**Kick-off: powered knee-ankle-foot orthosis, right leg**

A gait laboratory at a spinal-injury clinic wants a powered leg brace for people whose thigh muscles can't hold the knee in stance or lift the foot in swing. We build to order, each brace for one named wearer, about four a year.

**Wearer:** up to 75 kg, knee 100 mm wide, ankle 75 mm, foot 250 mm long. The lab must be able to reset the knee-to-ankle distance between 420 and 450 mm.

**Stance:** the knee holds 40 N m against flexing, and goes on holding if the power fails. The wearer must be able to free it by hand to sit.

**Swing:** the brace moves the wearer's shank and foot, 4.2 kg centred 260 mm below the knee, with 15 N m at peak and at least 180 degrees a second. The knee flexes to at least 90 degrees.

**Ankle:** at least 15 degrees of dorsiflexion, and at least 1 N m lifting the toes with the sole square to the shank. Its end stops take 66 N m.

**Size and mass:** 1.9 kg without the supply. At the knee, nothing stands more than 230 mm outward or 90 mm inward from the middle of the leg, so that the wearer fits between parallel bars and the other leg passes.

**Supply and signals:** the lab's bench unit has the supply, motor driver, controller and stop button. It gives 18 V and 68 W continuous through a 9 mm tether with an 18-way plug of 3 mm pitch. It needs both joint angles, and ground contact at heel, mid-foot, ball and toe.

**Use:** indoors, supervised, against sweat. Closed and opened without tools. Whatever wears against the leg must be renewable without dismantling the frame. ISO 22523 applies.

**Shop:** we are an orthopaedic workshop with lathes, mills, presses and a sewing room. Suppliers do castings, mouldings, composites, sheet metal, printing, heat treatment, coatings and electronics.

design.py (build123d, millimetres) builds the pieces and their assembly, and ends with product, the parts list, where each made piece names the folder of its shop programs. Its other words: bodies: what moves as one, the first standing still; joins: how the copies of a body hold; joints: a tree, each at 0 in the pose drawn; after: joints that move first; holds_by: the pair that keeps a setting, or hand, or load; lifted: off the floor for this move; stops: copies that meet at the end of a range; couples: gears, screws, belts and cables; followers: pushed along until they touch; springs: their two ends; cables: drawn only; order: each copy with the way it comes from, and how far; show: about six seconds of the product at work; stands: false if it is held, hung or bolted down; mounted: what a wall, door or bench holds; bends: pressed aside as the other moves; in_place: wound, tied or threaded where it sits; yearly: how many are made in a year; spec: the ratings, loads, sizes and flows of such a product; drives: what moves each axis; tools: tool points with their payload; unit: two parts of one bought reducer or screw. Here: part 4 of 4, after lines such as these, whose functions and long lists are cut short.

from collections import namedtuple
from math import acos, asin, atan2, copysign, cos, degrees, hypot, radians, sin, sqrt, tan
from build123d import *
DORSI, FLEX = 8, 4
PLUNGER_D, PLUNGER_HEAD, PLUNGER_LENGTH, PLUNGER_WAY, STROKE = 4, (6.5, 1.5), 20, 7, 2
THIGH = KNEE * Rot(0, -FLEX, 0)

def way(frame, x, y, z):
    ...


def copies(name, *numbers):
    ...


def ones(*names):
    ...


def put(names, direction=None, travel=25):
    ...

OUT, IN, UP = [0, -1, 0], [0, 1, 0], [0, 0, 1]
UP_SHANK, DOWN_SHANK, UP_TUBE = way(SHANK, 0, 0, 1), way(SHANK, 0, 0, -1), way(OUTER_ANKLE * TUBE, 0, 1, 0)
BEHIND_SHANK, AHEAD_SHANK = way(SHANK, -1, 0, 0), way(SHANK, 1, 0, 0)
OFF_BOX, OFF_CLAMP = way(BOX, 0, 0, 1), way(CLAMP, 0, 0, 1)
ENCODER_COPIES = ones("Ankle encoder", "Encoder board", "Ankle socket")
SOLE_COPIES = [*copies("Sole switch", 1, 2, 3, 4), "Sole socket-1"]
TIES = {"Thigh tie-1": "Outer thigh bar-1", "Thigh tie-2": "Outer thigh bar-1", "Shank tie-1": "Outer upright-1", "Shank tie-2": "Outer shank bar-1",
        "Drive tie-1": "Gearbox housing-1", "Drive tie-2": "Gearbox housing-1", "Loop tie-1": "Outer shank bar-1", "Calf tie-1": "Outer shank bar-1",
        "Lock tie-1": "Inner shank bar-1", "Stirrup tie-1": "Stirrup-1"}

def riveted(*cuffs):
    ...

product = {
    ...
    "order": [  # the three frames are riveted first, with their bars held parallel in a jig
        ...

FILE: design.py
        {"group": "ankle", "steps": [
            put(["Stirrup-1"]), put(["Ankle bush-1"], OUT), put(["Ankle bush-2"], IN), put(["Foot plate-1"], UP, 20), put(copies("Foot screw", 1, 2, 3, 4, 5), UP),
            {"group": "insole", "steps": [put(["Insole-1"]), put(SOLE_COPIES, [0, 0, -1]), put(copies("End resistor", 1, 2, 3, 4), [0, 0, -1])]},
            put(["@insole"], UP, 20), put(["Sole plug-1"], OUT),
            {"group": "shin frame", "steps": [put(["Shin band-1"]), put(["Outer upright-1"], OUT), put(["Inner upright-1"], IN), *riveted("Shin")]},
            put(["@shin frame"], UP_SHANK, 40), put(["Ankle nut-1"], IN), put(["Ankle nut-2"], OUT), put(["Ankle screw-1"], OUT), put(["Ankle screw-2"], IN),
            put(copies("Ball", 1, 2), UP_TUBE, 70), put(copies("Ankle spring", 1, 2), UP_TUBE, 70), put(copies("Preload screw", 1, 2), UP_TUBE),
            {"group": "encoder", "steps": [
                put(["Encoder yoke-1"]), put([*ENCODER_COPIES, "Encoder shaft-1"], OUT), put(["Encoder link-1"], IN), put(["Link set screw-1"], UP)]},
            put(["Link pin-1"], OUT), put(["@encoder"], OUT), put(["Yoke screw-1"], BEHIND_SHANK), put(["Yoke screw-2"], AHEAD_SHANK), put(["Ankle plug-1"], OUT)]},
        put(["@ankle"], DOWN_SHANK, 100), put(copies("Bar screw", 6, 7, 8), OUT), put(copies("Bar screw", 11, 12, 13), IN),
        put(["Top hook pad-1"], IN), put(ones("Thigh hook pad", "Calf hook pad", "Shin hook pad"), OUT),
        {"put": ones("Top strap", "Thigh strap", "Calf strap", "Shin strap"), "in_place": "wound"},
        put(["Strap washer-1"], OUT), put(["Strap screw-1"], OUT), put(copies("Strap washer", 2, 3, 4), IN), put(copies("Strap screw", 2, 3, 4), IN),
        put(["Tether clamp-1"], OFF_CLAMP), put(copies("Saddle screw", 1, 2), OFF_CLAMP),
        {"group": "board", "steps": [put(["Tether board-1"]), put(ones("Tether socket", "Drive socket", "Shank socket", "Encoder socket"), OFF_BOX)]},
        put(["@board"], OFF_BOX), put(["Tether lid-1"], OFF_BOX), put(copies("Lid screw", 1, 2), OFF_BOX), put(ones("Drive plug", "Shank plug", "Encoder plug"), way(THIGH, 0, 0, -1)),
        put(ones("Top padding", "Thigh padding"), way(THIGH, 0, 0, 1), 45), put(ones("Calf padding", "Shin padding"), DOWN_SHANK, 45),
        put(ones("Outer knee lining", "Outer thigh lining", "Short lining", "Outer calf lining", "Shin lining", "Ankle lining"), IN, 10),
        put([*ones("Inner knee lining", "Inner thigh lining", "Inner calf lining"), "Short lining-2", "Shin lining-2", "Ankle lining-2"], OUT, 10),
        put(["Calf connector-1"], AHEAD_SHANK), put(["Lock socket-1"], BEHIND_SHANK), put(ones("Calf plug", "Lock plug"), UP_SHANK, 9),
        {"put": list(TIES), "in_place": "tied"},
    ],
    "show": [
        {"move": {"ankle": 10}, "seconds": 1},
        {"move": {"lock": STROKE}, "seconds": 0.2},
        {"move": {"knee": -FLEX}, "seconds": 0.3},
        {"move": {"knee": 62, "ankle": -DORSI}, "seconds": 1.6},
        {"move": {"knee": -FLEX, "ankle": 4}, "seconds": 1.6},
        {"move": {"lock": 0}, "seconds": 0.3},
        {"move": {"knee": 0, "ankle": -DORSI}, "seconds": 0.6},
        {"move": {"ankle": 0}, "seconds": 0.6},
    ],
    "stands": False,
    "mounted": ones("Top band", "Thigh band"),  # on the wearer's thigh
    "spec": {
        "grams": 1900, "volts": 18, "watts": 68,
        "loads": [{"joint": "knee", "newton_metres": 15}, {"joint": "ankle", "newton_metres": 66}],
    },
}
